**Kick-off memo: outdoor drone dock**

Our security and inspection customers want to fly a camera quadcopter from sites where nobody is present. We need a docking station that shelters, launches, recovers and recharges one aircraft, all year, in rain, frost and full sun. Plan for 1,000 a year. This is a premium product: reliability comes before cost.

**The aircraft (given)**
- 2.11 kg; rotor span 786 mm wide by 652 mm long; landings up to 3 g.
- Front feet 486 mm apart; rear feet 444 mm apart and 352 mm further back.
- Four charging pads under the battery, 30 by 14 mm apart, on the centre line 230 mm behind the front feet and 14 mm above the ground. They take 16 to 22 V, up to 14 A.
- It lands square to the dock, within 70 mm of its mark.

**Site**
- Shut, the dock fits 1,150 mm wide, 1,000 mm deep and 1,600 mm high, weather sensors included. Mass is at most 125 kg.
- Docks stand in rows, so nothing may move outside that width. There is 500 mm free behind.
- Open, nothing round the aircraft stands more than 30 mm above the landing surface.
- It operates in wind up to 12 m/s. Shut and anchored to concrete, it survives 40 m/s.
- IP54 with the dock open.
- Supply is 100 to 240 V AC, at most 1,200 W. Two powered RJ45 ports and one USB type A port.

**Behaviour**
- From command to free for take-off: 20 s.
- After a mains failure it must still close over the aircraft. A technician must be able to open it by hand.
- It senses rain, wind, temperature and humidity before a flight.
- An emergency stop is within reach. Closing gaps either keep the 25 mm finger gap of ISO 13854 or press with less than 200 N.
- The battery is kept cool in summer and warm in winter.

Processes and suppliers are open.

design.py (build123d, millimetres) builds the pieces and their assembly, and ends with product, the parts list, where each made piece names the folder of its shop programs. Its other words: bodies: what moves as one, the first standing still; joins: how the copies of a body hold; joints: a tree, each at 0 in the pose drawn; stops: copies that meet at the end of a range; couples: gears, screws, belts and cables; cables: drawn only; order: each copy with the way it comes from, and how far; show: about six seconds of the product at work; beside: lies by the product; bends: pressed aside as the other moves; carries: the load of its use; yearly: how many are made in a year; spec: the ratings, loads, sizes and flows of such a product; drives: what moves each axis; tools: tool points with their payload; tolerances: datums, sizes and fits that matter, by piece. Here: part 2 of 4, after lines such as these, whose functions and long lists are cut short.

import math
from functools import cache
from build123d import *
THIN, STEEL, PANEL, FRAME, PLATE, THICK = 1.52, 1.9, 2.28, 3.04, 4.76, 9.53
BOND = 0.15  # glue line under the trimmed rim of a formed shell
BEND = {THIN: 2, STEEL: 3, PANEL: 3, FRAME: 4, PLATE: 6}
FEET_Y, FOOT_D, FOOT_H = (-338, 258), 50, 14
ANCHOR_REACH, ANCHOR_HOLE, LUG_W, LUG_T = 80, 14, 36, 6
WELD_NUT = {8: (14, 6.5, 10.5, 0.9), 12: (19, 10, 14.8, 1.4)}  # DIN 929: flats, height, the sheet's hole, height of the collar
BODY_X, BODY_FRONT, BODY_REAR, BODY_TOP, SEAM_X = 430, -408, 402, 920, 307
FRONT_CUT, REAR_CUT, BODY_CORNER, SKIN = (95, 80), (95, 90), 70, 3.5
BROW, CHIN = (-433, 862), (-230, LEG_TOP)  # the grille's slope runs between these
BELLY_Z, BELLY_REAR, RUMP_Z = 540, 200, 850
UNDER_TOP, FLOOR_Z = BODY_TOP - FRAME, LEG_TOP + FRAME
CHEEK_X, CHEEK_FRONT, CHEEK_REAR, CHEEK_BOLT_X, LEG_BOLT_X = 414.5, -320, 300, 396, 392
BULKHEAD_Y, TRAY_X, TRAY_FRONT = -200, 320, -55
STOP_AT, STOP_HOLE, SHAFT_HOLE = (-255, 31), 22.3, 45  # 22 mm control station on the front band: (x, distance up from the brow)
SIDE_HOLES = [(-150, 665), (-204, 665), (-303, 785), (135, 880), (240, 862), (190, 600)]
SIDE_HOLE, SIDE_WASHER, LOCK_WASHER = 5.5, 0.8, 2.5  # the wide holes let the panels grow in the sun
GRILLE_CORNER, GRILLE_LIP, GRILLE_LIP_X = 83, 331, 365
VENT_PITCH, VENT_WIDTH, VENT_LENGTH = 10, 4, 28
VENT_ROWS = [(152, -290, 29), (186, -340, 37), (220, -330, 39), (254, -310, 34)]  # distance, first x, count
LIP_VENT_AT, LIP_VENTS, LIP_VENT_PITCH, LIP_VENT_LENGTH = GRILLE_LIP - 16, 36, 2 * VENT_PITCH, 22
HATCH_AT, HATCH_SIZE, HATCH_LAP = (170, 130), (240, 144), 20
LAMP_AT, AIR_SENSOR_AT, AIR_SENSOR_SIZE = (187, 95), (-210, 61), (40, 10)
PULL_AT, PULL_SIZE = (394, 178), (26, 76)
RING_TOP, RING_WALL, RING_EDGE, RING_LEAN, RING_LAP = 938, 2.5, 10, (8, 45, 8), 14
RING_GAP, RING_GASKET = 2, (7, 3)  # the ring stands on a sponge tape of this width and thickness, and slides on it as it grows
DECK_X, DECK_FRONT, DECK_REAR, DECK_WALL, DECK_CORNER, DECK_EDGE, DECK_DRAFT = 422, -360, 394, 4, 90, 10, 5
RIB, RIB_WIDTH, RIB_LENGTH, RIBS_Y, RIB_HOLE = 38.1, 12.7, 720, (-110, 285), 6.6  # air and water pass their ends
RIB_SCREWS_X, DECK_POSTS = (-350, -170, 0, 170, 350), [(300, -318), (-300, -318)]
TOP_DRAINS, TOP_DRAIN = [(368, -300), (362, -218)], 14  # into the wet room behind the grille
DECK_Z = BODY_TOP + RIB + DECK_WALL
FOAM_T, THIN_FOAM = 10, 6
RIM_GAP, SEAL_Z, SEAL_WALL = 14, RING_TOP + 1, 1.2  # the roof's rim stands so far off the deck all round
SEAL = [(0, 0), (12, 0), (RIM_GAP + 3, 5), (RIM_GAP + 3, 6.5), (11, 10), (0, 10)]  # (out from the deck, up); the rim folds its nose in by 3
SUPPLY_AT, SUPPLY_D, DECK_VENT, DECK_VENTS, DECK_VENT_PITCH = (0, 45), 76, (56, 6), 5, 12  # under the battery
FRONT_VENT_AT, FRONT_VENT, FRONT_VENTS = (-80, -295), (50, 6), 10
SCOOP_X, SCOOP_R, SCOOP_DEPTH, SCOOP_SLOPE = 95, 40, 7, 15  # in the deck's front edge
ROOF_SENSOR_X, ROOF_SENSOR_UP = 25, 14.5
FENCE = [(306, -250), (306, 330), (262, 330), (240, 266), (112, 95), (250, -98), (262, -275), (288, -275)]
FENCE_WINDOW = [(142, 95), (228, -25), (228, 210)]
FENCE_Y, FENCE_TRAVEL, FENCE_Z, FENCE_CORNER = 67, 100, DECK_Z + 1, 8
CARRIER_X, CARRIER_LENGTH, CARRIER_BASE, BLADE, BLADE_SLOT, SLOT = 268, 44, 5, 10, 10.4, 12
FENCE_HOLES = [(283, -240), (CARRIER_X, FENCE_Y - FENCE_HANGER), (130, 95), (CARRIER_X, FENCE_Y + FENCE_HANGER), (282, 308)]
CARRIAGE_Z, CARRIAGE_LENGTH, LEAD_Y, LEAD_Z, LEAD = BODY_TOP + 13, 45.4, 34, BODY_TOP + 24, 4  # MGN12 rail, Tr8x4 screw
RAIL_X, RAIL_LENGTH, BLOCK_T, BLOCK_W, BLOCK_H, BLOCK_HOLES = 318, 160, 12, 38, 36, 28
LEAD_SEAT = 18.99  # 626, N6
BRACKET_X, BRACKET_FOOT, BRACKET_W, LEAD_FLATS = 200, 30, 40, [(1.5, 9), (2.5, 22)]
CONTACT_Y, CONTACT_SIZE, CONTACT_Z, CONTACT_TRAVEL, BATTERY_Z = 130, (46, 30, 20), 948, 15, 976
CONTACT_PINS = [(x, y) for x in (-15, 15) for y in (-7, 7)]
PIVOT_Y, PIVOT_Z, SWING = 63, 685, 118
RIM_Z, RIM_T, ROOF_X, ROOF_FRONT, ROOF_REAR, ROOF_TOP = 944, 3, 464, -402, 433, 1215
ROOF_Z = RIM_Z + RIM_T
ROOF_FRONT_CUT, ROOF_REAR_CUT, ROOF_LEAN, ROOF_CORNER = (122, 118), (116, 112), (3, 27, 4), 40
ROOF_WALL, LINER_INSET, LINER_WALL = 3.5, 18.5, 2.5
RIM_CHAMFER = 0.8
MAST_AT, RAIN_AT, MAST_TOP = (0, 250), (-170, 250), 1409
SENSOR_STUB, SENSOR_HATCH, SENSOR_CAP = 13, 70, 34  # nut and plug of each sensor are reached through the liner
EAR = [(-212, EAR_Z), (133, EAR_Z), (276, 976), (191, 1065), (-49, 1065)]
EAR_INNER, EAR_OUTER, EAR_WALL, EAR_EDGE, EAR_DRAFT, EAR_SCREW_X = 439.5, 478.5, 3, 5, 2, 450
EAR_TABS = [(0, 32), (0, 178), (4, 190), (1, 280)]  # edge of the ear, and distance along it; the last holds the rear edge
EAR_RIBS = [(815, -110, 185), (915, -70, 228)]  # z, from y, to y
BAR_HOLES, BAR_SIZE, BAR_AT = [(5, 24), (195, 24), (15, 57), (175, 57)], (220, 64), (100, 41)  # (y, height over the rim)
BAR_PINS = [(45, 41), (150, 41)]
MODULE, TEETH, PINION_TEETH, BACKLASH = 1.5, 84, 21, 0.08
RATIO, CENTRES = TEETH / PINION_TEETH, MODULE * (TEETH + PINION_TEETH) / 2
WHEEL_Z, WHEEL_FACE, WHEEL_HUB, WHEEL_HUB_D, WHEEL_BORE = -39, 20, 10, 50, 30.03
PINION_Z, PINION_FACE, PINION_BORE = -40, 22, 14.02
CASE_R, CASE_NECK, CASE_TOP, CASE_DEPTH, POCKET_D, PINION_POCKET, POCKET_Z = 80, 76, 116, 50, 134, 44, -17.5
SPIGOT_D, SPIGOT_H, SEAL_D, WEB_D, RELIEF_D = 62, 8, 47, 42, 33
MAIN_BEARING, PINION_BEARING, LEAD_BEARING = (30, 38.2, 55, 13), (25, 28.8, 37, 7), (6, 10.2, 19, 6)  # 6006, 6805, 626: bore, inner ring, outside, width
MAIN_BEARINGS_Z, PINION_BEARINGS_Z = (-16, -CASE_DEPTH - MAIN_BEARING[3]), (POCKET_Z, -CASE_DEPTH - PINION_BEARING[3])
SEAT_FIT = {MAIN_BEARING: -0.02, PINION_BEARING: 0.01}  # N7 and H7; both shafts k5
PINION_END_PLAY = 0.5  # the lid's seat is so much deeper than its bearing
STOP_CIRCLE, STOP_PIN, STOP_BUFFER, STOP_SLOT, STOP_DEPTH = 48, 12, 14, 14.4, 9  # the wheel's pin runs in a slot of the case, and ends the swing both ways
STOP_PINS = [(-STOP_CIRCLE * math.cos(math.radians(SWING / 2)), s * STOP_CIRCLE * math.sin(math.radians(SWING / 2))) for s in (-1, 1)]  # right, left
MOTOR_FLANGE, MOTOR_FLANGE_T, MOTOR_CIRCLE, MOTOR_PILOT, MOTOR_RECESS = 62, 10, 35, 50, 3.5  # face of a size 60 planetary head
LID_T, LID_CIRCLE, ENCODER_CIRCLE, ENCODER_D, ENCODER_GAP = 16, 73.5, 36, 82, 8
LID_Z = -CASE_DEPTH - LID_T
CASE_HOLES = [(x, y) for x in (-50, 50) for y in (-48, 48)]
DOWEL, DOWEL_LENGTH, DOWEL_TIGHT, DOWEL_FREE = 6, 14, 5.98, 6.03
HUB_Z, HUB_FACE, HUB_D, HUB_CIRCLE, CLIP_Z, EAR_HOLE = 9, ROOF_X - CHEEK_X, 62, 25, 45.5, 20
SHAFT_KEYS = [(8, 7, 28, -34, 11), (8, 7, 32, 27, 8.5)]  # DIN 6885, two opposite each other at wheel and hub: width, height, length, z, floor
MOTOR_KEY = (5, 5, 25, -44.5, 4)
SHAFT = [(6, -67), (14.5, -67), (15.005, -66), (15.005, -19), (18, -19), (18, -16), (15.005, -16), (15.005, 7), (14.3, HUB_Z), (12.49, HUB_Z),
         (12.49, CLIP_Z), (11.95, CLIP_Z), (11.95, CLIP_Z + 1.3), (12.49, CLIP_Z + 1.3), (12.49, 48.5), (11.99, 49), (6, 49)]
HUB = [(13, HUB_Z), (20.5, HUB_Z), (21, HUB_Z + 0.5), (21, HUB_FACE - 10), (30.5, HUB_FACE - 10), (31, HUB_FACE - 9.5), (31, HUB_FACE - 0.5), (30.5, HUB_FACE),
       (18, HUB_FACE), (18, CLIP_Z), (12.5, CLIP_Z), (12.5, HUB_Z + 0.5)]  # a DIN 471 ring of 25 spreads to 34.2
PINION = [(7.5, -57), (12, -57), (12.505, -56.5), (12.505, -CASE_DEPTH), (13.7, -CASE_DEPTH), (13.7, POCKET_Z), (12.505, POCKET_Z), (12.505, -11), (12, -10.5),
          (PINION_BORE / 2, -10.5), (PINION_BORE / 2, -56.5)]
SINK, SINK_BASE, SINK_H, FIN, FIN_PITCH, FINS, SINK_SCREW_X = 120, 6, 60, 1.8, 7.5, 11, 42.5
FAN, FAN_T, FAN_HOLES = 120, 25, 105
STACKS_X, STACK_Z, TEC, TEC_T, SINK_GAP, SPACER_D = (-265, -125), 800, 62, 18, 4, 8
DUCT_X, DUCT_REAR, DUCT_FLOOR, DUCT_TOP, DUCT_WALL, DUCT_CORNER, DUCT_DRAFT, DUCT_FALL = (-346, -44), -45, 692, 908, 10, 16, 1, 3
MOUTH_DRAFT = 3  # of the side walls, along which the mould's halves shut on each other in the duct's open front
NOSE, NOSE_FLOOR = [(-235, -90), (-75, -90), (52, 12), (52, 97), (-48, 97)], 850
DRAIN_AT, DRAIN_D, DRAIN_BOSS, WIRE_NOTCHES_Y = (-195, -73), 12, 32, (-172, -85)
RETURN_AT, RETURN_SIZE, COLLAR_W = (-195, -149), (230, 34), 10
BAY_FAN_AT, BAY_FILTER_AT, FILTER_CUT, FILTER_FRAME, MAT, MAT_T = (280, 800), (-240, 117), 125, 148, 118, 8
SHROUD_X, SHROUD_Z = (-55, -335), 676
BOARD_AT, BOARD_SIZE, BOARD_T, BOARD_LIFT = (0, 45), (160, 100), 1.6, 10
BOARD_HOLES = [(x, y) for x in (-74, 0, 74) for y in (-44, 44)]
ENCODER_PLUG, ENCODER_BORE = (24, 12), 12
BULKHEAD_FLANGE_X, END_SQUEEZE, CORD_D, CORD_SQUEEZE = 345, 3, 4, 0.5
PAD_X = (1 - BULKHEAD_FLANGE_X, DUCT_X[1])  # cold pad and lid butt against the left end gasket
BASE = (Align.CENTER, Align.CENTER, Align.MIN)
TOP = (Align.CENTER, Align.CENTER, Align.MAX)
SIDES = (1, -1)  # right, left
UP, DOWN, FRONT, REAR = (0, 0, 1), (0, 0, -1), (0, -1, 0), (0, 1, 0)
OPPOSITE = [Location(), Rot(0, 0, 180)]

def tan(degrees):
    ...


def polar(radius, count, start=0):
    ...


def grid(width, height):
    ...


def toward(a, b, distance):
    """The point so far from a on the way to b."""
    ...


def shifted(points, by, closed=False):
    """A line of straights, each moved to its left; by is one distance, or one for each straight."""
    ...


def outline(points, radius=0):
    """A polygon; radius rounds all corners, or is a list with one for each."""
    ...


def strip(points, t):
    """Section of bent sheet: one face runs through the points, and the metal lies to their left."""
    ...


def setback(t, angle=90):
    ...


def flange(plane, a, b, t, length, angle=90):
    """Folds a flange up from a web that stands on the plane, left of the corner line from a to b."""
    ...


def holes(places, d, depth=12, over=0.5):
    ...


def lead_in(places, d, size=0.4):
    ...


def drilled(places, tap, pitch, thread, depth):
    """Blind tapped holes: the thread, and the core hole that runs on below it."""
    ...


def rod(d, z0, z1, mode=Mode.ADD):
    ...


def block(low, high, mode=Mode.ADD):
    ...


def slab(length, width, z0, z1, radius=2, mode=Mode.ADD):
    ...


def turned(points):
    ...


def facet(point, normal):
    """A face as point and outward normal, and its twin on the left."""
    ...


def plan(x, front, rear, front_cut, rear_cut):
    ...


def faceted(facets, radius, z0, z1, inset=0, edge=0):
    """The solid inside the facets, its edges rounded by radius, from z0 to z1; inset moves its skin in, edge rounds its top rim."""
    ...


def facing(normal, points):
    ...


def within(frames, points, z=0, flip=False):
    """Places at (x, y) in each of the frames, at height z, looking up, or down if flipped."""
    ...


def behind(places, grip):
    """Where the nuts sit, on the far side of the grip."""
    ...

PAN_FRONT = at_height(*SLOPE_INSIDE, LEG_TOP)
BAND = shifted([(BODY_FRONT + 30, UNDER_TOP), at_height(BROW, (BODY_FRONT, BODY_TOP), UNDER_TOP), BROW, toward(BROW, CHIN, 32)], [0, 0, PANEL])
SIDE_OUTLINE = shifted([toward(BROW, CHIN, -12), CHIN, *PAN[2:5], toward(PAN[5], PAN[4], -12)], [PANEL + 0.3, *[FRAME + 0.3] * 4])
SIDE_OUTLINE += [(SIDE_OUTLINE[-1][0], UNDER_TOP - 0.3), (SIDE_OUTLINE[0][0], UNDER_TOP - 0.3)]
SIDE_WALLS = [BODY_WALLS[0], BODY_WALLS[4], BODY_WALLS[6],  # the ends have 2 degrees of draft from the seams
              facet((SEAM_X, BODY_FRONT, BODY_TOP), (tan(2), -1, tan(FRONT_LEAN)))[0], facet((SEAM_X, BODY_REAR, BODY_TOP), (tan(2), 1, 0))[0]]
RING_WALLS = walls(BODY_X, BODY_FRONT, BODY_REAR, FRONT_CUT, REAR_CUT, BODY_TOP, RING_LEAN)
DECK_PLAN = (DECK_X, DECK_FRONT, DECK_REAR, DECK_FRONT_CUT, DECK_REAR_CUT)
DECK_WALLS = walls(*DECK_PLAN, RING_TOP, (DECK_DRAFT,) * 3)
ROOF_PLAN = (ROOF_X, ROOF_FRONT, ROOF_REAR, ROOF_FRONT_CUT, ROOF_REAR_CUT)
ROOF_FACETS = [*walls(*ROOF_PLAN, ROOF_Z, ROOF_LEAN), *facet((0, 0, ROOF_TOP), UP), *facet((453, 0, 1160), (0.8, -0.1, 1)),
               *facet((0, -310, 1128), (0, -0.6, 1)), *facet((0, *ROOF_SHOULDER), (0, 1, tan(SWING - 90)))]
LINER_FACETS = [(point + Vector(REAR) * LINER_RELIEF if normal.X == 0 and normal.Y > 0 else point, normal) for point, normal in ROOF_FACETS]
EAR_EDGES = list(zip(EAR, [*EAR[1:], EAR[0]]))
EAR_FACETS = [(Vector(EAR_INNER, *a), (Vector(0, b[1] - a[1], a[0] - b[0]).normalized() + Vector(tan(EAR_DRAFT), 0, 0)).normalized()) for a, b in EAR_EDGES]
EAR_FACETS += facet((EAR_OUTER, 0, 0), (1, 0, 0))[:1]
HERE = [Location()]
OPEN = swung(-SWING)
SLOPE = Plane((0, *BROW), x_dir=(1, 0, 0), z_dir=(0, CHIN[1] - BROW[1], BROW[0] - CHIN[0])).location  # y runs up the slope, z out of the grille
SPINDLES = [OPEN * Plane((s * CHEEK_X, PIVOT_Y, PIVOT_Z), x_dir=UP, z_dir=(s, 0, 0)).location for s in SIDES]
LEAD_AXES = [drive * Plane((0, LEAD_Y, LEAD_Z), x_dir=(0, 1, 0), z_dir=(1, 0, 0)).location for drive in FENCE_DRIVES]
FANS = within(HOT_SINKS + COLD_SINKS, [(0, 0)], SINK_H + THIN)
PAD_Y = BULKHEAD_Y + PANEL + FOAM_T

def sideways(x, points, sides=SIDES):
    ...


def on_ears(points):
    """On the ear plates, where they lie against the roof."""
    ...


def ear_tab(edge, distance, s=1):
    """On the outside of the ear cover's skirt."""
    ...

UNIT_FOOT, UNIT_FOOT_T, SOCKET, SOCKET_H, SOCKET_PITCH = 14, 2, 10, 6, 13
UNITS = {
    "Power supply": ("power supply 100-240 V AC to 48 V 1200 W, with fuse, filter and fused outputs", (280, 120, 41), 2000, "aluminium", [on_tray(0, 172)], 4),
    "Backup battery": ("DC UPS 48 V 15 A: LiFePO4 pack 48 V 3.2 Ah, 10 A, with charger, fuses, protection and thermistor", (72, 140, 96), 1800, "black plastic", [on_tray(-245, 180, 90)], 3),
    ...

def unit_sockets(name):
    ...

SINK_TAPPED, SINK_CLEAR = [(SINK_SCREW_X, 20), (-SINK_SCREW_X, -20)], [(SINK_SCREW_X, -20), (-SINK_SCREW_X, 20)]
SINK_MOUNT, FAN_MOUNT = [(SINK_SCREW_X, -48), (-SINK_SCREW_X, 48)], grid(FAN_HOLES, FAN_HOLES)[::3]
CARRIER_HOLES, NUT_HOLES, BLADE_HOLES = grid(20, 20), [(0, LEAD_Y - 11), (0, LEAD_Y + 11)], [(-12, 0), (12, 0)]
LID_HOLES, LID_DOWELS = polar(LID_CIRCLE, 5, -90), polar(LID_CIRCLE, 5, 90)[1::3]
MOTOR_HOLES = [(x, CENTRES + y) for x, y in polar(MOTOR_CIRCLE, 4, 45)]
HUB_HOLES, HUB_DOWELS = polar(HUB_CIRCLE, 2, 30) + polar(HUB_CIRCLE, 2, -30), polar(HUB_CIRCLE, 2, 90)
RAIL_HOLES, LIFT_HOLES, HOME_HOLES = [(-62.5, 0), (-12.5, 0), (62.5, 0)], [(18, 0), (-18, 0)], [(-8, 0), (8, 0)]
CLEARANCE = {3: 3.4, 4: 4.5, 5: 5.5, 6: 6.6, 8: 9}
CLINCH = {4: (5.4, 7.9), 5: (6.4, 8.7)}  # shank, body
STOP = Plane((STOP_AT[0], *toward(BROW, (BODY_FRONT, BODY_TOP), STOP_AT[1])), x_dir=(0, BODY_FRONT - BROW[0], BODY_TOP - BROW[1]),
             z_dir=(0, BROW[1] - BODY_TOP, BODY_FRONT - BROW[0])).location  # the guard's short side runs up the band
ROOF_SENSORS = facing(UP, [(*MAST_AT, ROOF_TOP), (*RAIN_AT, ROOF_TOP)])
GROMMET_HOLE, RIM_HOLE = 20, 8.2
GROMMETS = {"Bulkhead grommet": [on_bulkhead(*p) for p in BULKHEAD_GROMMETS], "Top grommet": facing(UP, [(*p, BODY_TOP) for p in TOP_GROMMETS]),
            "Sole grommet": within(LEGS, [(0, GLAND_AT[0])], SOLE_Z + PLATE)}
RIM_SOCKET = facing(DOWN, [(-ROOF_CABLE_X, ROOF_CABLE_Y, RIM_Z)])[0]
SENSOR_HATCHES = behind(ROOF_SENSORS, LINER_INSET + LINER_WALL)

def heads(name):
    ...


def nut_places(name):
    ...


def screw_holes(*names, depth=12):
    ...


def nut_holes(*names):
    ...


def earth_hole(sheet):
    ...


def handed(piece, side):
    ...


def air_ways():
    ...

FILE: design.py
def make_top_plate():
    with BuildPart() as plate:
        extrude(Plane.XY.offset(UNDER_TOP) * outline(plan(BODY_X, BODY_FRONT, BODY_REAR, FRONT_CUT, REAR_CUT), BODY_CORNER), amount=FRAME)
        screw_holes("Cheek top screw", "Bulkhead top screw", "Rear top screw", "Band screw", "Rail screw", "Block screw", "Bracket screw", "Home screw", "Lift screw")
        nut_holes("Deck nut")
        holes(facing(UP, [(0, CONTACT_Y, BODY_TOP)]), 14)
        extrude(Plane.XY.offset(UNDER_TOP) * air_ways(), amount=FRAME, mode=Mode.SUBTRACT)
        earth_hole("Top plate-1")
        holes(facing(UP, [(s * x, y, BODY_TOP) for s in SIDES for x, y in TOP_DRAINS]), TOP_DRAIN)
        holes(GROMMETS["Top grommet"], GROMMET_HOLE)
    return plate.part


def make_end_gasket():  # shuts the gaps round the bulkhead's end; turned over, it serves the left side
    x0, x1, low, high = BULKHEAD_FLANGE_X - 1, CHEEK_X + END_SQUEEZE, FLOOR_Z - END_SQUEEZE, UNDER_TOP + END_SQUEEZE
    step, band, side = x1 - 42, 20, 11
    with BuildPart() as gasket:
        extrude(outline([(x0, low), (step, low), (step, low + FRAME), (x1, low + FRAME), (x1, high), (x0, high), (x0, high - band), (x1 - side, high - band),
                         (x1 - side, low + FRAME + band), (x0, low + FRAME + band)], 1), amount=FOAM_T / 2, both=True)
    return gasket.part


def make_shaft_gasket():  # between gear case and side panel
    with BuildPart() as gasket:
        rod(SPIGOT_D, 0, THIN_FOAM)
        rod(SHAFT_HOLE, 0, THIN_FOAM, Mode.SUBTRACT)
    return gasket.part


def make_fan_collar():  # keeps water on the top plate out of the way to the cold fans
    with BuildPart() as collar:
        slab(*(size + 2 * COLLAR_W for size in RETURN_SIZE), 0, FOAM_T, 6 + COLLAR_W)
        slab(*RETURN_SIZE, 0, FOAM_T, 6, Mode.SUBTRACT)
    return collar.part


# ---------------------------------------------------------------- skins
def make_front_band():
    with BuildPart() as band:
        extrude(Plane.YZ * strip(BAND, PANEL), amount=SEAM_X - 0.5, both=True)
        nut_holes("Band nut", "Grille top nut")
        holes([STOP], STOP_HOLE)
    return band.part


def side_form(inset=0):
    return faceted(SIDE_WALLS, BODY_CORNER, BELLY_Z - 40, BODY_TOP + 40, inset)


def side_profile():
    return outline(SIDE_OUTLINE, [0, 0, 10, 6, 6, 0, 0, 0])


def make_side_panel_right():
    with BuildPart() as panel:
        add(side_form())
        add(side_form(SKIN), mode=Mode.SUBTRACT)
        extrude(Plane.YZ.offset(SEAM_X) * side_profile(), amount=BODY_X, mode=Mode.INTERSECT)
        holes(sideways(BODY_X, SIDE_HOLES), SIDE_HOLE)
        holes(sideways(BODY_X, [(PIVOT_Y, PIVOT_Z)]), SHAFT_HOLE)
    return panel.part


def make_side_panel_left():
    return handed(make_side_panel_right(), -1)


def make_grille():
    foot = math.dist(BROW, CHIN) - 1
    half = [(BODY_X - FRONT_CUT[0], 0), (BODY_X, -GRILLE_CORNER), (BODY_X, -foot), (GRILLE_LIP_X, -foot), (GRILLE_LIP_X, -GRILLE_LIP)]
    radii = [70, 90, 2, 2, 4]
    with BuildPart() as grille:
        with BuildSketch(Plane.XY.offset(-PANEL)):
            add(outline(half + [(-x, y) for x, y in half[::-1]], radii + radii[::-1]))
            with Locations(*[(x + k * VENT_PITCH, -s) for s, x, count in VENT_ROWS for k in range(count)]):
                SlotOverall(VENT_LENGTH, VENT_WIDTH, rotation=90, mode=Mode.SUBTRACT)
            with Locations((0, -LIP_VENT_AT)):
                with GridLocations(LIP_VENT_PITCH, 1, LIP_VENTS, 1):
                    SlotOverall(LIP_VENT_LENGTH, VENT_WIDTH, rotation=90, mode=Mode.SUBTRACT)
            with Locations((HATCH_AT[0], -HATCH_AT[1])):
                RectangleRounded(HATCH_SIZE[0] - 2 * HATCH_LAP, HATCH_SIZE[1] - 2 * HATCH_LAP, 6, mode=Mode.SUBTRACT)
            with Locations(*[(s * PULL_AT[0], -PULL_AT[1]) for s in SIDES]):
                RectangleRounded(*PULL_SIZE, 4, mode=Mode.SUBTRACT)
            with Locations((AIR_SENSOR_AT[0], -AIR_SENSOR_AT[1])):
                RectangleRounded(*AIR_SENSOR_SIZE, 3, mode=Mode.SUBTRACT)
        extrude(amount=PANEL)
        holes([SLOPE.inverse() * p for p in heads("Grille top screw") + heads("Grille foot screw")], CLEARANCE[4])
        holes([SLOPE.inverse() * p for p in heads("Hatch screw")], CLINCH[4][0])
    return grille.part


def make_hatch():
    with BuildPart() as hatch:
        with BuildSketch():
            RectangleRounded(*HATCH_SIZE, 10)
            with GridLocations(HATCH_SIZE[0] - HATCH_LAP, HATCH_SIZE[1] - HATCH_LAP, 2, 2):
                Circle(CLEARANCE[4] / 2, mode=Mode.SUBTRACT)
            with Locations((LAMP_AT[0] - HATCH_AT[0], HATCH_AT[1] - LAMP_AT[1])):
                Circle(6.15, mode=Mode.SUBTRACT)
        extrude(amount=THIN)
    return hatch.part


# ---------------------------------------------------------------- deck
def ring_form(z0, inset=0):
    return faceted(RING_WALLS, 60, z0, RING_TOP, inset, RING_EDGE)


def ring_window():
    return outline(shifted(plan(*DECK_PLAN), RING_LAP, True), DECK_CORNER - RING_LAP)


def make_light_ring():
    with BuildPart() as ring:
        add(ring_form(BODY_TOP + RING_GAP))
        add(ring_form(BODY_TOP - 1, RING_WALL), mode=Mode.SUBTRACT)
        extrude(Plane.XY.offset(BODY_TOP) * ring_window(), amount=40, mode=Mode.SUBTRACT)
    return ring.part


def deck_form(z0, inset=0):
    scoop = Pos(SCOOP_X, DECK_FRONT, DECK_Z - SCOOP_DEPTH) * Rot(SCOOP_SLOPE, 0, 0) * Pos(0, 0, SCOOP_R) * Rot(90, 0, 0)
    with BuildPart() as form:
        add(faceted(DECK_WALLS, DECK_CORNER, z0, DECK_Z, inset, DECK_EDGE))
        with Locations(scoop):
            Cylinder(SCOOP_R + inset, 3 * SCOOP_R, mode=Mode.SUBTRACT)
    return form.part


def deck_openings():
    with BuildSketch() as openings:
        with Locations(*[(s * (CARRIER_X + FENCE_TRAVEL / 2), FENCE_Y) for s in SIDES]):
            SlotOverall(FENCE_TRAVEL + CARRIER_LENGTH + SLOT + 2, SLOT)
        with Locations((0, CONTACT_Y)):
            RectangleRounded(CONTACT_SIZE[0] + 3, CONTACT_SIZE[1] + 3, 6.5)
        with Locations(SUPPLY_AT), GridLocations(0, DECK_VENT_PITCH, 1, DECK_VENTS):
            SlotOverall(*DECK_VENT)
        with Locations(FRONT_VENT_AT), GridLocations(DECK_VENT_PITCH, 0, FRONT_VENTS, 1):
            SlotOverall(*FRONT_VENT, rotation=90)
    return openings.sketch


ROOF_SENSOR = Plane((ROOF_SENSOR_X, DECK_FRONT + ROOF_SENSOR_UP * tan(DECK_DRAFT), RING_TOP + ROOF_SENSOR_UP), x_dir=(1, 0, 0), z_dir=(0, -1, tan(DECK_DRAFT))).location


def make_deck():
    with BuildPart() as deck:
        add(deck_form(RING_TOP + BOND))
        add(deck_form(RING_TOP - 1, DECK_WALL), mode=Mode.SUBTRACT)
        extrude(Plane.XY.offset(DECK_Z) * deck_openings(), amount=-DECK_WALL, mode=Mode.SUBTRACT)
        with Locations(*heads("Deck screw")):
            CounterSinkHole(CLEARANCE[4] / 2, 4.5, DECK_WALL + 1, 90)
        holes([ROOF_SENSOR], 4.5, 6)
    return deck.part


def make_deck_rib():  # the screws lean in its holes as the deck grows
    with BuildPart() as rib:
        Box(RIB_LENGTH, RIB_WIDTH, RIB)
        holes(facing(UP, [(x, 0, RIB / 2) for x in RIB_SCREWS_X]), RIB_HOLE, RIB)
    return rib.part


# ---------------------------------------------------------------- fences and charge contact
FENCE_BOLTS = [(CARRIER_X + x, FENCE_Y) for x, _ in BLADE_HOLES]


def blade_slot():
    with BuildSketch() as slot:
        with Locations((CARRIER_X, FENCE_Y)):
            SlotOverall(CARRIER_LENGTH + BLADE_SLOT, BLADE_SLOT)
    return slot.sketch


def make_fence():  # of its top's own alloy, so that the two grow alike; the carrier's blade keys it against turning; turned over, it serves the left side
    with BuildPart() as fence:
        extrude(outline(FENCE, FENCE_CORNER), amount=THICK / 2, both=True)
        holes(within(HERE, FENCE_HOLES, THICK / 2), 3)
        extrude(blade_slot(), amount=THICK, both=True, mode=Mode.SUBTRACT)
        extrude(outline(FENCE_WINDOW, FENCE_CORNER), amount=THICK, both=True, mode=Mode.SUBTRACT)
    return fence.part


def make_fence_top():
    with BuildPart() as top:
        extrude(outline(shifted(FENCE, 1.5, True), FENCE_CORNER), amount=THIN / 2, both=True)
        holes(within(HERE, FENCE_HOLES, THIN / 2), CLEARANCE[3])
        holes(within(HERE, FENCE_BOLTS, THIN / 2), CLEARANCE[4])
    return top.part


CARRIER_H = FENCE_Z + THICK - CARRIAGE_Z
CARRIER = [(-15, 0), (LEAD_Y + 17, 0), (LEAD_Y + 17, CARRIER_BASE), (BLADE / 2, CARRIER_BASE), (BLADE / 2, CARRIER_H), (-BLADE / 2, CARRIER_H), (-BLADE / 2, CARRIER_BASE), (-15, CARRIER_BASE)]


def make_carrier():
    with BuildPart() as carrier:
        extrude(Plane.YZ * outline(CARRIER), amount=CARRIER_LENGTH / 2, both=True)
        holes(within(HERE, CARRIER_HOLES, CARRIER_BASE), CLEARANCE[3])  # MGN12H carriage, holes 20 x 20
        holes(within(HERE, NUT_HOLES, CARRIER_BASE), 3)
        drilled(within(HERE, BLADE_HOLES, CARRIER_H), 4, 0.7, 11, 14)
    return carrier.part


BLOCK_FOOT = BODY_TOP - LEAD_Z


def make_bearing_block():  # z = 0 is the face that stops the carrier
    with BuildPart() as part:
        block((-BLOCK_W / 2, BLOCK_FOOT, 0), (BLOCK_W / 2, BLOCK_FOOT + BLOCK_H, BLOCK_T))
        rod(13, 0, BLOCK_T, Mode.SUBTRACT)
        rod(LEAD_SEAT, 0, LEAD_BEARING[3], Mode.SUBTRACT)
        lead_in(behind(HERE, 0), LEAD_BEARING[2])
        drilled(facing(FRONT, [(s * BLOCK_HOLES / 2, BLOCK_FOOT, BLOCK_T / 2) for s in SIDES]), 4, 0.7, 10.5, 13.5)
    return part.part


def make_motor_bracket():  # about the lead screw's axis
    with BuildPart() as bracket:
        extrude(Plane.YZ * strip([(BLOCK_FOOT + BLOCK_H, 0), (BLOCK_FOOT, 0), (BLOCK_FOOT, -BRACKET_FOOT)], PANEL), amount=BRACKET_W / 2, both=True)
        holes(HERE, 7.3)
        local = (LEAD_AXES[0] * Pos(0, 0, BRACKET_X)).inverse()
        holes([local * p for p in heads("Gearmotor screw")[:2]], CLEARANCE[3])
        holes([local * p for p in nut_places("Bracket nut")[:2]], CLINCH[4][0])
    return bracket.part


def make_contact_block():  # flame-retardant grade
    with BuildPart() as part:
        with BuildSketch():
            RectangleRounded(*CONTACT_SIZE[:2], 5)
        extrude(amount=CONTACT_SIZE[2])
        holes(within(HERE, CONTACT_PINS, CONTACT_SIZE[2]), 4, CONTACT_SIZE[2])
        rod(CLEARANCE[4], 0, 13, Mode.SUBTRACT)
        rod(8, 13, CONTACT_SIZE[2], Mode.SUBTRACT)
    return part.part


# ---------------------------------------------------------------- roof
def roof_form(z0, inset=0):
    return faceted(ROOF_FACETS, ROOF_CORNER, z0, ROOF_TOP + 10, inset)


def make_roof_cover():
    with BuildPart() as cover:
        add(roof_form(ROOF_Z + BOND))
        add(roof_form(ROOF_Z - 1, ROOF_WALL), mode=Mode.SUBTRACT)
        holes([OPEN.inverse() * p for p in heads("Roof screw")], CLEARANCE[6])
        holes([OPEN.inverse() * p for p in on_ears(BAR_PINS)], DOWEL + 0.2)
        holes(ROOF_SENSORS, 16.5)
    return cover.part


def liner_form(z0, inset=0):
    return faceted(LINER_FACETS, ROOF_CORNER, z0, ROOF_TOP + 10, LINER_INSET + inset)


def make_roof_liner():
    with BuildPart() as liner:
        add(liner_form(ROOF_Z + BOND))
        add(liner_form(ROOF_Z - 1, LINER_WALL), mode=Mode.SUBTRACT)
        holes(SENSOR_HATCHES, SENSOR_HATCH, 4)
    return liner.part


def rim_window():
    return outline(shifted(plan(*DECK_PLAN), -RIM_GAP, True), DECK_CORNER + RIM_GAP)


def make_roof_rim():  # of the cover's own plastic, so that the two grow alike
    with BuildPart() as rim:
        with BuildSketch(Plane.XY.offset(RIM_Z)):
            add(outline(plan(*ROOF_PLAN), ROOF_CORNER))
            add(rim_window(), mode=Mode.SUBTRACT)
        extrude(amount=RIM_T)
        chamfer([edge for face in rim.faces().filter_by(Plane.XY) for edge in face.inner_wires()[0].edges()], RIM_CHAMFER)  # these edges slide over the seal
        holes([RIM_SOCKET], RIM_HOLE)
    return rim.part


def make_roof_insulation():
    with BuildPart() as foam:
        with BuildSketch():
            with Locations((0, 100)):
                RectangleRounded(620, 420, 30)
            with Locations((MAST_AT[0] - 200, MAST_AT[1])):  # room for the sensors and their cable
                SlotOverall(460, 60, mode=Mode.SUBTRACT)
        extrude(amount=FOAM_T)
    return foam.part


def make_roof_bar():
    with BuildPart() as bar:
        with BuildSketch():
            with Locations(BAR_AT):
                RectangleRounded(*BAR_SIZE, 6)
        extrude(amount=THICK / 2, both=True)
        holes(within(HERE, BAR_HOLES, THICK / 2), 6)
        holes(within(HERE, BAR_PINS, THICK / 2), DOWEL)
    return bar.part


def ear_dowels(side=1):
    return [OPEN.inverse() * p for p in within([SPINDLES[side < 0]], HUB_DOWELS, HUB_FACE + PLATE)]


def make_ear_plate_right():
    web = Plane((ROOF_X + PLATE, 0, 0), x_dir=FRONT, z_dir=(-1, 0, 0))
    flip = lambda p: (-p[0], p[1])
    angle = 90 - EAR_DRAFT
    skirt = EAR_WALL / math.cos(math.radians(EAR_DRAFT)) + (ROOF_X + PLATE - EAR_INNER) * tan(EAR_DRAFT)
    back = skirt + setback(PLATE, angle)
    with BuildPart() as plate:
        extrude(Plane.XZ * strip([(ROOF_X - 120 * tan(ROOF_LEAN[0]), ROOF_Z + 120), (ROOF_X, ROOF_Z), (ROOF_X, EAR[0][1])], PLATE), amount=300, both=True)
        with BuildSketch(Plane.YZ):
            add(outline(shifted(EAR, [back, back, 8, 8, back], True), 4))
            with Locations((PIVOT_Y, PIVOT_Z)):
                RectangleRounded(HUB_D + 8, HUB_D - 2, 10)
            with Locations((PIVOT_Y, PIVOT_Z + 75)):  # the sensor cable passes here
                SlotOverall(60, 12, rotation=90, mode=Mode.SUBTRACT)
        extrude(amount=EAR_OUTER, mode=Mode.INTERSECT)
        for edge, distance in EAR_TABS:
            a, b = shifted(list(EAR_EDGES[edge]), skirt)
            flange(web, flip(toward(a, b, distance + 10)), flip(toward(a, b, distance - 10)), PLATE, 28, angle)
            holes([ear_tab(edge, distance)], 4)
        holes(sideways(ROOF_X + PLATE, [(PIVOT_Y, PIVOT_Z)]), EAR_HOLE)
        holes(ear_dowels(), DOWEL_FREE)
        holes([OPEN.inverse() * p for p in on_ears(BAR_PINS)], DOWEL)
        holes([OPEN.inverse() * p for p in heads("Hub screw") + heads("Roof screw")], CLEARANCE[6])
    return plate.part


def make_ear_plate_left():
    return handed(make_ear_plate_right(), -1)


def ear_form(inset=0):
    return faceted(EAR_FACETS, EAR_EDGE, EAR[0][1] - 40, EAR[3][1] + 40, inset)


def ear_step():
    """Where the cover steps over the roof's side."""
    notch = [(EAR_INNER - 5, RIM_Z - 5), (ROOF_X + 1.5, RIM_Z - 2), (ROOF_X + 1.5 - 160 * tan(ROOF_LEAN[0]), RIM_Z + 160), (EAR_INNER - 5, RIM_Z + 160)]
    with BuildPart() as step:
        extrude(Plane.XZ * outline(notch, [0, 1.5, 0, 0]), amount=400, both=True)
    return step.part


@cache
def ear_moulding():
    with BuildPart() as cover:
        add(ear_form())
        add(ear_form(EAR_WALL), mode=Mode.SUBTRACT)
        split(bisect_by=Plane.YZ.offset(EAR_INNER), keep=Keep.TOP)
        add(ear_step(), mode=Mode.SUBTRACT)
        for z, y0, y1 in EAR_RIBS:
            with BuildSketch(Plane.YZ.offset(ROOF_X + PLATE)):
                with Locations(((y0 + y1) / 2, z)):
                    Rectangle(y1 - y0, 1.5)
            extrude(amount=EAR_OUTER - ROOF_X - PLATE - 1, taper=-1)
            fillet([e for e in cover.edges() if abs(e.center().X - EAR_OUTER + EAR_WALL) < 0.01 and abs(e.center().Z - z) < 1 and y0 - 1 < e.center().Y < y1 + 1], 0.7)
    return cover.part


def make_ear_cover_right():
    with BuildPart() as cover:
        add(ear_moulding())
        holes([ear_tab(*tab) for tab in EAR_TABS], CLEARANCE[4], 5)
    return cover.part


def make_ear_cover_left():
    return handed(make_ear_cover_right(), -1)


# ---------------------------------------------------------------- roof drive
def case_outline():
    with BuildSketch() as shape:
        with Locations((0, CASE_TOP / 2)):
            RectangleRounded(CASE_NECK, CASE_TOP, 12)
        Circle(CASE_R)
        fillet([corner for corner in shape.vertices() if 0 < corner.Y < CENTRES and abs(corner.X) < CASE_NECK], 12)
    return shape.sketch


def stop_slot():
    arc = SWING - math.degrees((STOP_SLOT - STOP_BUFFER) / STOP_CIRCLE)
    with BuildSketch() as slot:
        SlotArc(Edge.make_circle(STOP_CIRCLE, start_angle=270 - arc / 2, end_angle=270 + arc / 2), STOP_SLOT)
    return slot.sketch


def seat(place, bearing, depth):
    holes([place], bearing[2] + SEAT_FIT[bearing], depth, 0)
    lead_in([place], bearing[2])


def make_gear_case():  # packed with grease
    main, small = within(HERE, [(0, 0), (0, CENTRES)], POCKET_Z, True)
    with BuildPart() as case:
        extrude(case_outline(), amount=-CASE_DEPTH)
        turned([(0, 0), (SPIGOT_D / 2, 0), (SPIGOT_D / 2, SPIGOT_H - 0.4), (SPIGOT_D / 2 - 0.4, SPIGOT_H), (0, SPIGOT_H)])
        for place, d in zip(behind([main, small], 0), (POCKET_D, PINION_POCKET)):
            holes([place], d, CASE_DEPTH, 0)
        extrude(Plane.XY.offset(POCKET_Z) * stop_slot(), amount=STOP_DEPTH, dir=UP, mode=Mode.SUBTRACT)
        seat(main, MAIN_BEARING, MAIN_BEARINGS_Z[0] + MAIN_BEARING[3] - POCKET_Z)
        seat(small, PINION_BEARING, PINION_BEARING[3])
        holes([small], RELIEF_D, PINION_BEARING[3] + 1)
        rod(WEB_D, POCKET_Z, SPIGOT_H, Mode.SUBTRACT)
        rod(SEAL_D, 1, SPIGOT_H, Mode.SUBTRACT)
        lead_in([Pos(0, 0, SPIGOT_H)], SEAL_D)
        drilled(within(HERE, CASE_HOLES), 6, 1, 11, 14)
        drilled(within(HERE, LID_HOLES, -CASE_DEPTH, True), 5, 0.8, 12, 15)
        for d, depth in ((DOWEL_TIGHT, 9), (DOWEL - 0.2, 10)):
            holes(within(HERE, LID_DOWELS, -CASE_DEPTH, True), d, depth)
    return case.part

def make_case_lid():
    main, small = within(HERE, [(0, 0), (0, CENTRES)], -CASE_DEPTH)
    with BuildPart() as lid:
        extrude(Plane.XY.offset(LID_Z) * case_outline(), amount=LID_T)
        seat(main, MAIN_BEARING, MAIN_BEARING[3])
        seat(small, PINION_BEARING, PINION_BEARING[3] + PINION_END_PLAY)
        holes([main], WEB_D, LID_T)
        holes([small], RELIEF_D, LID_T)
        holes(behind([small], LID_T), MOTOR_PILOT, MOTOR_RECESS)
        lead_in(behind([small], LID_T), MOTOR_PILOT)
        for points, d in ((LID_HOLES, CLEARANCE[5]), (LID_DOWELS, DOWEL_FREE), (MOTOR_HOLES, 5)):
            holes(within(HERE, points, -CASE_DEPTH), d, LID_T)
        drilled(within(HERE, polar(ENCODER_CIRCLE, 3, 90), LID_Z, True), 3, 0.5, 8.5, 11)
    return lid.part


def key_section(width, length, z, floor):
    with BuildSketch(Plane.YZ.offset(floor)) as section:
        with Locations((0, z)):
            SlotOverall(length, width, rotation=90)
    return section.sketch


def make_output_shaft():
    with BuildPart() as shaft:
        turned(SHAFT)
        with Locations(*OPPOSITE):
            add([key(*size) for size in SHAFT_KEYS], mode=Mode.SUBTRACT)
    return shaft.part


def keyway(width, height, length, z, floor):
    with Locations((0, 0, z)):
        Box(floor + height + 0.3, width, 4 * length, align=(Align.MIN, Align.CENTER, Align.CENTER), mode=Mode.SUBTRACT)


def make_hub():
    with BuildPart() as hub:
        turned(HUB)
        with Locations(*OPPOSITE):
            keyway(*SHAFT_KEYS[1])
        holes(within(HERE, HUB_HOLES, HUB_FACE), 6, 10, 0)
        holes(within(HERE, HUB_DOWELS, HUB_FACE), DOWEL_TIGHT, 10, 0)
    return hub.part


def gear_section(teeth):
    pitch, pressure = MODULE * teeth / 2, math.radians(20)
    base, root, tip = pitch * math.cos(pressure), pitch - 1.25 * MODULE, pitch + MODULE
    foot = max(base, root)
    involute = lambda angle: math.tan(angle) - angle
    half = lambda r: (math.pi * MODULE - BACKLASH) / 4 / pitch + involute(pressure) - involute(math.acos(min(base / r, 1)))
    with BuildSketch() as section:
        with BuildLine():
            for k in range(teeth):
                point = lambda r, side, k=k: Vector(r, 0).rotate(Axis.Z, 360 * k / teeth + side * math.degrees(half(r)))
                for side in SIDES:
                    ThreePointArc(*[point(r, side) for r in (foot, pitch, tip)])
                    if foot > root:
                        Line(point(root, side), point(foot, side))
                Line(point(tip, -1), point(tip, 1))
                Line(point(root, 1), point(root, -1, k + 1))
        make_face()
    return section.sketch


def make_roof_wheel():  # it has a hole for the stop pin of either side
    with BuildPart() as wheel:
        extrude(Plane.XY.offset(WHEEL_Z) * gear_section(TEETH), amount=WHEEL_FACE, dir=UP)
        rod(WHEEL_HUB_D, WHEEL_Z - WHEEL_HUB, WHEEL_Z)
        rod(WHEEL_BORE, WHEEL_Z - WHEEL_HUB, WHEEL_Z + WHEEL_FACE, Mode.SUBTRACT)
        lead_in([Pos(0, 0, WHEEL_Z + WHEEL_FACE), *behind(HERE, WHEEL_HUB - WHEEL_Z)], WHEEL_BORE)
        with Locations(*OPPOSITE):
            keyway(*SHAFT_KEYS[0])
        holes(within(HERE, STOP_PINS, WHEEL_Z + WHEEL_FACE), STOP_PIN, WHEEL_FACE)
    return wheel.part


def make_roof_pinion():  # it runs in bearings of its own, and the motor's shaft plugs into it
    with BuildPart() as pinion:
        extrude(Plane.XY.offset(PINION_Z) * gear_section(PINION_TEETH), amount=PINION_FACE, dir=UP)
        rod(PINION_BORE, PINION_Z, PINION_Z + PINION_FACE, Mode.SUBTRACT)
        turned(PINION)
        keyway(*MOTOR_KEY)
    return pinion.part


def make_encoder_board():
    with BuildPart() as board:
        with BuildSketch():
            Circle(ENCODER_D / 2)
            Circle(ENCODER_BORE / 2, mode=Mode.SUBTRACT)
            with Locations(*polar(ENCODER_CIRCLE, 3, 90)):
                Circle(1.6, mode=Mode.SUBTRACT)
        extrude(amount=BOARD_T)
    return board.part


# ---------------------------------------------------------------- climate and control
def sink_section():
    """Fins in the middle, a lane each side for the screws, and a rib at each end for the fan."""
    ribs = [(-FAN_HOLES / 2, 9), *[((k - (FINS - 1) / 2) * FIN_PITCH, FIN) for k in range(FINS)], (FAN_HOLES / 2, 9)]
    teeth = [p for x, w in ribs[::-1] for p in ((x + w / 2, SINK_BASE), (x + w / 2, SINK_H), (x - w / 2, SINK_H), (x - w / 2, SINK_BASE))]
    return [(-SINK / 2, 0), (SINK / 2, 0), (SINK / 2, SINK_BASE), *teeth, (-SINK / 2, SINK_BASE)]


def make_heat_sink():
    with BuildPart() as sink:
        extrude(Plane.XZ * outline(sink_section()), amount=SINK / 2, both=True)
        holes(within(HERE, SINK_TAPPED + SINK_MOUNT, SINK_BASE), 4)
        holes(within(HERE, SINK_CLEAR, SINK_BASE), CLEARANCE[4])
        drilled(within(HERE, FAN_MOUNT, SINK_H), 4, 0.7, 12, 15)
    return sink.part


def make_shroud():  # the hot fans draw from the grille in front of it, and the air leaves behind it, through the floor
    front, back, foot = BULKHEAD_Y - SINK_GAP - SINK_H, BULKHEAD_Y - 1, FLOOR_Z + 2
    with BuildPart() as shroud:
        extrude(Plane.XY.offset(foot) * strip([(SHROUD_X[0], back), (SHROUD_X[0], front), (SHROUD_X[1], front), (SHROUD_X[1], back)], THIN), amount=UNDER_TOP - 1 - foot, dir=UP)
        slope = [(front - 10, foot - 1), (front - 10, SHROUD_Z), (front + 8, SHROUD_Z), (PAN_FRONT[0] + 11, foot - 1)]
        extrude(Plane.YZ * outline(slope), amount=BODY_X, both=True, mode=Mode.SUBTRACT)
        holes(FANS[:2], FAN - 6, THIN + 1)
        holes(within(FANS[:2], FAN_MOUNT), CLEARANCE[4], THIN + 1)
    return shroud.part


def make_sink_gasket():  # with its two spacers, it keeps a hot sink off the bulkhead
    with BuildPart() as gasket:
        slab(SINK, SINK, 0, THIN_FOAM)
        slab(TEC, TEC, 0, THIN_FOAM, 1, Mode.SUBTRACT)
        holes(within(HERE, SINK_MOUNT + SINK_TAPPED, THIN_FOAM), SPACER_D)
    return gasket.part


def make_cold_pad():  # the cold duct's front wall
    with BuildPart() as pad:
        with BuildSketch():
            add(outline([(PAD_X[0], DUCT_FLOOR), (PAD_X[1], DUCT_FLOOR), (PAD_X[1], DUCT_TOP), (PAD_X[0], DUCT_TOP)], 2))
            with Locations(*[(x, STACK_Z) for x in STACKS_X]):
                Rectangle(TEC, TEC, mode=Mode.SUBTRACT)
                Rectangle(FOAM_T, SINK / 2 + 22, align=(Align.CENTER, Align.MIN), mode=Mode.SUBTRACT)  # for the module's lead
                with Locations(*[(x - math.copysign(6, x), y) for x, y in SINK_TAPPED]):
                    SlotOverall(22, FOAM_T, mode=Mode.SUBTRACT)
                with Locations(*SINK_MOUNT):
                    Circle(FOAM_T / 2, mode=Mode.SUBTRACT)
        extrude(amount=FOAM_T, dir=UP)
    return pad.part


def tub(corners, drafts, floor, fall, inset):
    """Walls round the corners, each with its draft, over a floor that falls to the rear from its height at the drain."""
    sides = [(Vector(*a, DUCT_TOP), (Vector(b[1] - a[1], a[0] - b[0]).normalized() - Vector(0, 0, tan(draft))).normalized()) for a, b, draft in zip(corners, [*corners[1:], corners[0]], drafts)]
    return faceted([*sides, *facet((0, DRAIN_AT[1], floor), (0, -tan(fall), -1))], DUCT_CORNER, floor - 20, DUCT_TOP, inset)


DUCT = [(DUCT_X[0], BULKHEAD_Y - 40), (DUCT_X[1], BULKHEAD_Y - 40), (DUCT_X[1], DUCT_REAR), (DUCT_X[0], DUCT_REAR)]
DUCT_MOUTH = Plane((0, PAD_Y, DUCT_FLOOR), z_dir=(0, 1, tan(DUCT_DRAFT)))  # it leans into the pad


def duct_form(inset=0):
    with BuildPart() as form:
        add(tub(DUCT, [MOUTH_DRAFT, MOUTH_DRAFT, DUCT_DRAFT, MOUTH_DRAFT], DUCT_FLOOR, DUCT_FALL, inset))
        add(tub(NOSE, [DUCT_DRAFT] * len(NOSE), NOSE_FLOOR, -DUCT_FALL, inset))
        if not inset:
            with Locations((*DRAIN_AT, FLOOR_Z)):
                Cone(DRAIN_BOSS / 2, DRAIN_BOSS / 2 + 1.5, DUCT_FLOOR + 5 - FLOOR_Z, align=BASE)
    return form.part


@cache
def make_cold_duct():  # expanded polypropylene; it leads the cold air past the electronics, and dew and rain down its hollow foot
    with BuildPart() as duct:
        add(duct_form())
        add(duct_form(DUCT_WALL), mode=Mode.SUBTRACT)
        split(bisect_by=DUCT_MOUTH, keep=Keep.TOP)
        with Locations((*DRAIN_AT, FLOOR_Z)):
            Cone(DRAIN_D / 2, DRAIN_D / 2 + 1.5, DUCT_FLOOR + DUCT_WALL + 5 - FLOOR_Z, align=BASE, mode=Mode.SUBTRACT)
        for y in WIRE_NOTCHES_Y:
            extrude(Plane.YZ.offset(DUCT_X[1]) * outline([(y - 6, DUCT_TOP), (y - 5, DUCT_TOP - 5), (y + 5, DUCT_TOP - 5), (y + 6, DUCT_TOP)]), amount=DUCT_WALL + 2, both=True, mode=Mode.SUBTRACT)
    return duct.part


def make_cold_lid():  # the top plate presses it on the duct
    front, (deck_nut, wall_nut) = BULKHEAD_Y + PANEL + BEND[PANEL] + 1, (heads(name)[k].position for name, k in (("Deck screw", 1), ("Bulkhead top screw", 0)))
    with BuildPart() as lid:
        with BuildSketch():
            add(outline([(PAD_X[0], front), (PAD_X[1], front), (PAD_X[1], DUCT_REAR), (PAD_X[0], DUCT_REAR)], [2, 2, DUCT_CORNER, DUCT_CORNER]))
            add(outline(NOSE, DUCT_CORNER))
            add(air_ways(), mode=Mode.SUBTRACT)
            with Locations((deck_nut.X, deck_nut.Y)):
                Circle(6, mode=Mode.SUBTRACT)
            with Locations((wall_nut.X, wall_nut.Y - 10)):
                SlotOverall(30, 10, rotation=90, mode=Mode.SUBTRACT)
        extrude(amount=FOAM_T, dir=UP)
    return lid.part


def make_cold_shroud():  # the cold fans draw through the sinks in front of it; water passes under it
    x0, x1, foot = DUCT_X[0] + DUCT_WALL + 0.5, DUCT_X[1] - DUCT_WALL - 0.5, DUCT_FLOOR + DUCT_WALL + 8
    lean = (DUCT_TOP - foot) * tan(MOUTH_DRAFT)
    with BuildPart() as shroud:
        extrude(Plane.XZ.offset(-FANS[2].position.Y) * outline([(x0 + lean, foot), (x1 - lean, foot), (x1, DUCT_TOP), (x0, DUCT_TOP)], [6, 6, 1, 1]), amount=THIN, dir=FRONT)
        holes(FANS[2:], FAN - 6, THIN + 1)
        holes(within(FANS[2:], FAN_MOUNT), CLEARANCE[4], THIN + 1)
    return shroud.part


def make_control_board():
    with BuildPart() as board:
        with BuildSketch():
            Rectangle(*BOARD_SIZE)
            with Locations(*BOARD_HOLES):
                Circle(1.6, mode=Mode.SUBTRACT)
        extrude(amount=BOARD_T)
    return board.part


# ---------------------------------------------------------------- bought parts, to their outside sizes
HEADS = {"ISO4762": {3: (5.5, 3), 4: (7, 4), 5: (8.5, 5), 6: (10, 6), 8: (13, 8)},
         "ISO7380": {3: (5.7, 1.65), 4: (7.6, 2.2), 5: (9.5, 2.75), 6: (10.5, 3.3)}, "ISO10642": {4: (8.96, 2.48)}, "ISO4026": {3: (3, 3)}}


@cache
def screw(kind, d, length):
    across, high = HEADS[kind][d]
    r, h = across / 2, high
    head = {"ISO4762": [(d / 2, 0), (r, 0), (r, 0.9 * h), (0.9 * r, h), (0, h)],
            "ISO7380": [(d / 2, 0), (r, 0), (r, 0.15 * h), (0.8 * r, 0.6 * h), (0.45 * r, h), (0, h)],
            "ISO10642": [(d / 2, -h), (r, 0), (0, 0)], "ISO4026": [(r, 0), (0, 0)]}[kind]
    with BuildPart() as part:
        turned([(0, -length), (d / 2, -length), *head])
        with BuildSketch(Plane.XY.offset(head[-1][1])):
            RegularPolygon((0.29 if kind == "ISO4026" else 0.35) * d, 6)
        extrude(amount=-0.55 * h, mode=Mode.SUBTRACT)
    return part.part


@cache
def round_part(*points):
    with BuildPart() as part:
        turned(list(points))
    return part.part


def ring(bore, d, z0, z1):
    return round_part((bore / 2, z0), (d / 2, z0), (d / 2, z1), (bore / 2, z1))


def stepped(*steps):
    """A round part from (diameter, z from, z to) steps that follow each other upward."""
    return round_part((0, steps[0][1]), *[(d / 2, z) for d, *ends in steps for z in ends], (0, steps[-1][2]))


def clinch_nut(d):
    shank, body = CLINCH[d]
    return round_part((d / 2, -0.9), (shank / 2, -0.9), (shank / 2, 0), (body / 2, 0), (body / 2, 2), (d / 2, 2))


@cache
def hex_nut(d, flats, high):
    with BuildPart() as nut:
        with BuildSketch():
            RegularPolygon(flats / 2, 6, major_radius=False)
            Circle(d / 2, mode=Mode.SUBTRACT)
        extrude(amount=high)
    return nut.part


def weld_nut(d):
    flats, high, hole, collar = WELD_NUT[d]
    with BuildPart() as nut:
        add(hex_nut(d, flats, high))
        add(ring(d, hole - 0.1, -collar, 0))
    return nut.part


def foot():
    with BuildPart() as part:
        turned([(0, 0), (FOOT_D / 2, 0), (FOOT_D / 2, 7), (10, FOOT_H), (6, FOOT_H), (6, 64), (0, 64)])
        with BuildSketch():
            SlotCenterPoint((0, ANCHOR_REACH / 2), (0, 0), LUG_W)
        extrude(amount=LUG_T)
        holes([Pos(0, ANCHOR_REACH, LUG_T)], ANCHOR_HOLE)
    return part.part


def dowel(d, length):
    end = 0.1 * d
    return round_part((0, 0), (d / 2 - end, 0), (d / 2, end), (d / 2, length - end), (d / 2 - end, length), (0, length))


def spring_pin(d, length):
    return round_part((0.3 * d, -length), (0.45 * d, -length), (d / 2, 1 - length), (d / 2, -1), (0.45 * d, 0), (0.3 * d, 0))


def inner_ring(size):
    return ring(size[0], size[1], 0, size[3])


def outer_ring(size):
    return ring(size[1] + 0.2, size[2], 0, size[3])


def box_part(length, width, z0, z1, radius=2, tapped=(), d=3, depth=8):
    with BuildPart() as part:
        slab(length, width, z0, z1, radius)
        if tapped:
            holes(within(HERE, tapped, z0, True), d, depth)
    return part.part


def unit(name):
    length, width, high = UNITS[name][1]
    with BuildPart() as part:
        slab(length, width, 0, high, 3)
        slab(length + 2 * UNIT_FOOT, min(width - 10, 30), 0, UNIT_FOOT_T)
        holes(within(HERE, [(s * (length + UNIT_FOOT) / 2, 0) for s in SIDES], UNIT_FOOT_T), CLEARANCE[4])
        with Locations(*within(HERE, unit_sockets(name), high)):
            Box(SOCKET, SOCKET, SOCKET_H, align=BASE)
        if name == "Breaker":  # its lever looks through the bulkhead, behind the hatch
            slab(36, 45, -10, 0)
            slab(28, 8, -20, -10)
    return part.part


def key(width, height, length, z, floor):
    with BuildPart() as part:
        extrude(key_section(width, length, z, floor), amount=height)
    return part.part


MOTOR_PLUG, BRAKE_LEVER = Pos(0, 36, 130) * Rot(-90, 0, 0), Pos(0, 38, 183)
LEAD_SET_SCREWS = [(LEAD_AXES[0] * Pos(0, 0, BRACKET_X)).inverse() * p for p in heads("Lead set screw")[:2]]


def roof_motor():
    pilot = MOTOR_PILOT / 2 - 0.02
    with BuildPart() as motor:
        slab(MOTOR_FLANGE, MOTOR_FLANGE, 0, MOTOR_FLANGE_T, 4)
        turned([(0, -3), (pilot, -3), (pilot, 0), (30, 0), (30, 85), (27, 85), (27, 89), (28.5, 89), (28.5, 160), (26, 160), (26, 195), (0, 195)])
        holes(within(HERE, polar(MOTOR_CIRCLE, 4, 45), MOTOR_FLANGE_T), CLEARANCE[5], MOTOR_FLANGE_T, 0)
        rod(14.1, -3, 20, Mode.SUBTRACT)
        rod(17.1, 12, 20, Mode.SUBTRACT)
        with Locations(MOTOR_PLUG):
            Box(14, 12, 10, align=TOP)
        with Locations(BRAKE_LEVER * Pos(0, -5)):
            Box(8, 20, 8, align=TOP)
    return motor.part


def roof_motor_shaft():
    with BuildPart() as shaft:
        rod(14, LID_Z - 20, -30)
        rod(17, LID_Z - 20, LID_Z - 12)
        add(key(*MOTOR_KEY))
    return shaft.part


def with_flat(shaft, low, high):
    with BuildPart() as part:
        add(shaft)
        block(low, high, Mode.SUBTRACT)
    return part.part


def coupling(sleeve, screws, d, length):
    with BuildPart() as part:
        add(sleeve)
        holes(screws, d, length + 1, 3)
    return part.part


def circlip():
    with BuildPart() as clip:
        add(ring(23.9, 29.9, CLIP_Z, CLIP_Z + 1.2))
        block((-5, 12, CLIP_Z), (5, 16.3, CLIP_Z + 1.2))
        block((-0.8, 0, CLIP_Z), (0.8, 17, CLIP_Z + 1.2), Mode.SUBTRACT)
        holes(within(HERE, [(s * 3, 14.3) for s in SIDES], CLIP_Z + 1.2), 2)
    return clip.part


def fence_motor():
    with BuildPart() as motor:
        turned([(0, -64), (10, -64), (10, -54), (12.5, -54), (12.5, 0), (3.5, 0), (3.5, 2.5), (2.05, 2.5), (2.05, -10), (0, -10)])
        holes(within(HERE, [(s * 8.5, 0) for s in SIDES]), 3, 6)
    return motor.part


def rail():
    with BuildPart() as part:
        block((-RAIL_LENGTH / 2, -6, 0), (RAIL_LENGTH / 2, 6, 8))
        for s in SIDES:
            block((-RAIL_LENGTH / 2, s * 6 - 1, 4.5), (RAIL_LENGTH / 2, s * 6 + 1, 6.5), Mode.SUBTRACT)
        holes(within(HERE, RAIL_HOLES, 0, True), 4, 9)
    return part.part


def carriage():
    with BuildPart() as part:
        block((-CARRIAGE_LENGTH / 2, -13.5, -10), (CARRIAGE_LENGTH / 2, 13.5, 0))
        block((-30, -6.03, -10), (30, 6.03, -4.97), Mode.SUBTRACT)
        for s in SIDES:
            block((-CARRIAGE_LENGTH / 2, s * 6 - 0.97, -8.47), (CARRIAGE_LENGTH / 2, s * 6 + 0.97, -6.53))
        holes(within(HERE, CARRIER_HOLES), 3, 3.5)
    return part.part


def lead_nut():
    with BuildPart() as nut:
        Box(20, 30, 12)
        holes(facing((1, 0, 0), [(10, 0, 0)]), 8.1, 21)
        holes(within(HERE, [(x, y - LEAD_Y) for x, y in NUT_HOLES], 6), CLEARANCE[3], 13)
    return nut.part


LIFT_H, LIFT_ROD_END = 72, -45


def lift_actuator():
    with BuildPart() as case:
        slab(48, 32, -LIFT_H, 0, 4)
        rod(12.1, LIFT_ROD_END - CONTACT_TRAVEL, 0, Mode.SUBTRACT)
        rod(16.1, LIFT_ROD_END - CONTACT_TRAVEL, LIFT_ROD_END + 8, Mode.SUBTRACT)
        holes(within(HERE, LIFT_HOLES), 4, 9)
    return case.part


def lift_rod():
    top = CONTACT_Z - UNDER_TOP
    return round_part((0, LIFT_ROD_END), (8, LIFT_ROD_END), (8, LIFT_ROD_END + 8), (6, LIFT_ROD_END + 8), (6, top), (2, top), (2, top - 10), (0, top - 10))


def fan():
    with BuildPart() as part:
        slab(FAN, FAN, 0, FAN_T, 6)
        rod(FAN - 6, 0, FAN_T, Mode.SUBTRACT)
        rod(42, 0, FAN_T - 1)
        with PolarLocations(FAN / 4, 4):
            Box(FAN / 2 - 2, 5, 2.5, align=BASE)
        with Locations(*[Rot(0, 0, 360 * k / 7) * Pos(36, 0, 14) * Rot(35, 0, 0) for k in range(7)]):
            Box(38, 26, 1.5)
        holes(within(HERE, grid(FAN_HOLES, FAN_HOLES), FAN_T), CLEARANCE[4], FAN_T)
    return part.part


def tape(outer, inner, t):
    """A strip round the top plate, so far in from its edge."""
    line = plan(BODY_X, BODY_FRONT, BODY_REAR, FRONT_CUT, REAR_CUT)
    with BuildPart() as part:
        extrude(outline(shifted(line, outer, True), BODY_CORNER - outer), amount=t)
        extrude(outline(shifted(line, inner, True), BODY_CORNER - inner), amount=t, mode=Mode.SUBTRACT)
    return part.part


def rim_seal():  # slip-coated, hollow, 40 N a metre: the shut rim needs 20 N m for it
    section = [(DECK_X + (out or -2), up) for out, up in SEAL]
    with BuildPart() as seal:
        with BuildSketch(Plane.XZ):
            add(outline(section))
            add(outline(shifted([(DECK_X + out, up) for out, up in SEAL], SEAL_WALL, True)), mode=Mode.SUBTRACT)
        sweep(path=outline(plan(*DECK_PLAN), DECK_CORNER).face().outer_wire())
        add(Pos(0, 0, -SEAL_Z) * deck_form(RING_TOP), mode=Mode.SUBTRACT)
    return seal.part


def roof_sensor():  # its tape holds on the flat wall, below the deck's rounded edge
    with BuildPart() as bar:
        slab(80, 6.5, 0.6, 3)
        block((-38, -3, 0), (38, -0.5, 0.6))
    return bar.part


def sensor_cap():
    r, t = SENSOR_HATCH / 2, LINER_WALL
    return round_part((0, SENSOR_CAP), (r - 4, SENSOR_CAP), (r - 1, 2), (r + 3, 2), (r + 3, 0), (r, 0), (r, -t), (r + 1, -t), (r, -t - 1.5), (r - 2.5, -t - 1.5),
                      (r - 2.5, 0), (r - 5.5, SENSOR_CAP - 1.5), (0, SENSOR_CAP - 1.5))


def filter_frame(t, depth):
    """Louvre and G3 mat outside, two snap walls inside; the other two sides are open, so that no water stands."""
    half = FILTER_CUT / 2
    with BuildPart() as part:
        slab(FILTER_FRAME, FILTER_FRAME, 0, 14, 6)
        slab(MAT, MAT, 0, MAT_T, 2, Mode.SUBTRACT)
        with GridLocations(0, 14, 1, 8):
            Box(FAN - 4, 9, 40, mode=Mode.SUBTRACT)
        for s in SIDES:
            wall = [(half - 2, 0), (half, 0), (half, -t), (half + 0.8, -t), (half, -t - 5), (half, -depth), (half - 2, -depth)]
            extrude(Plane.XZ * outline([(s * x, z) for x, z in wall]), amount=half, both=True)
    return part.part
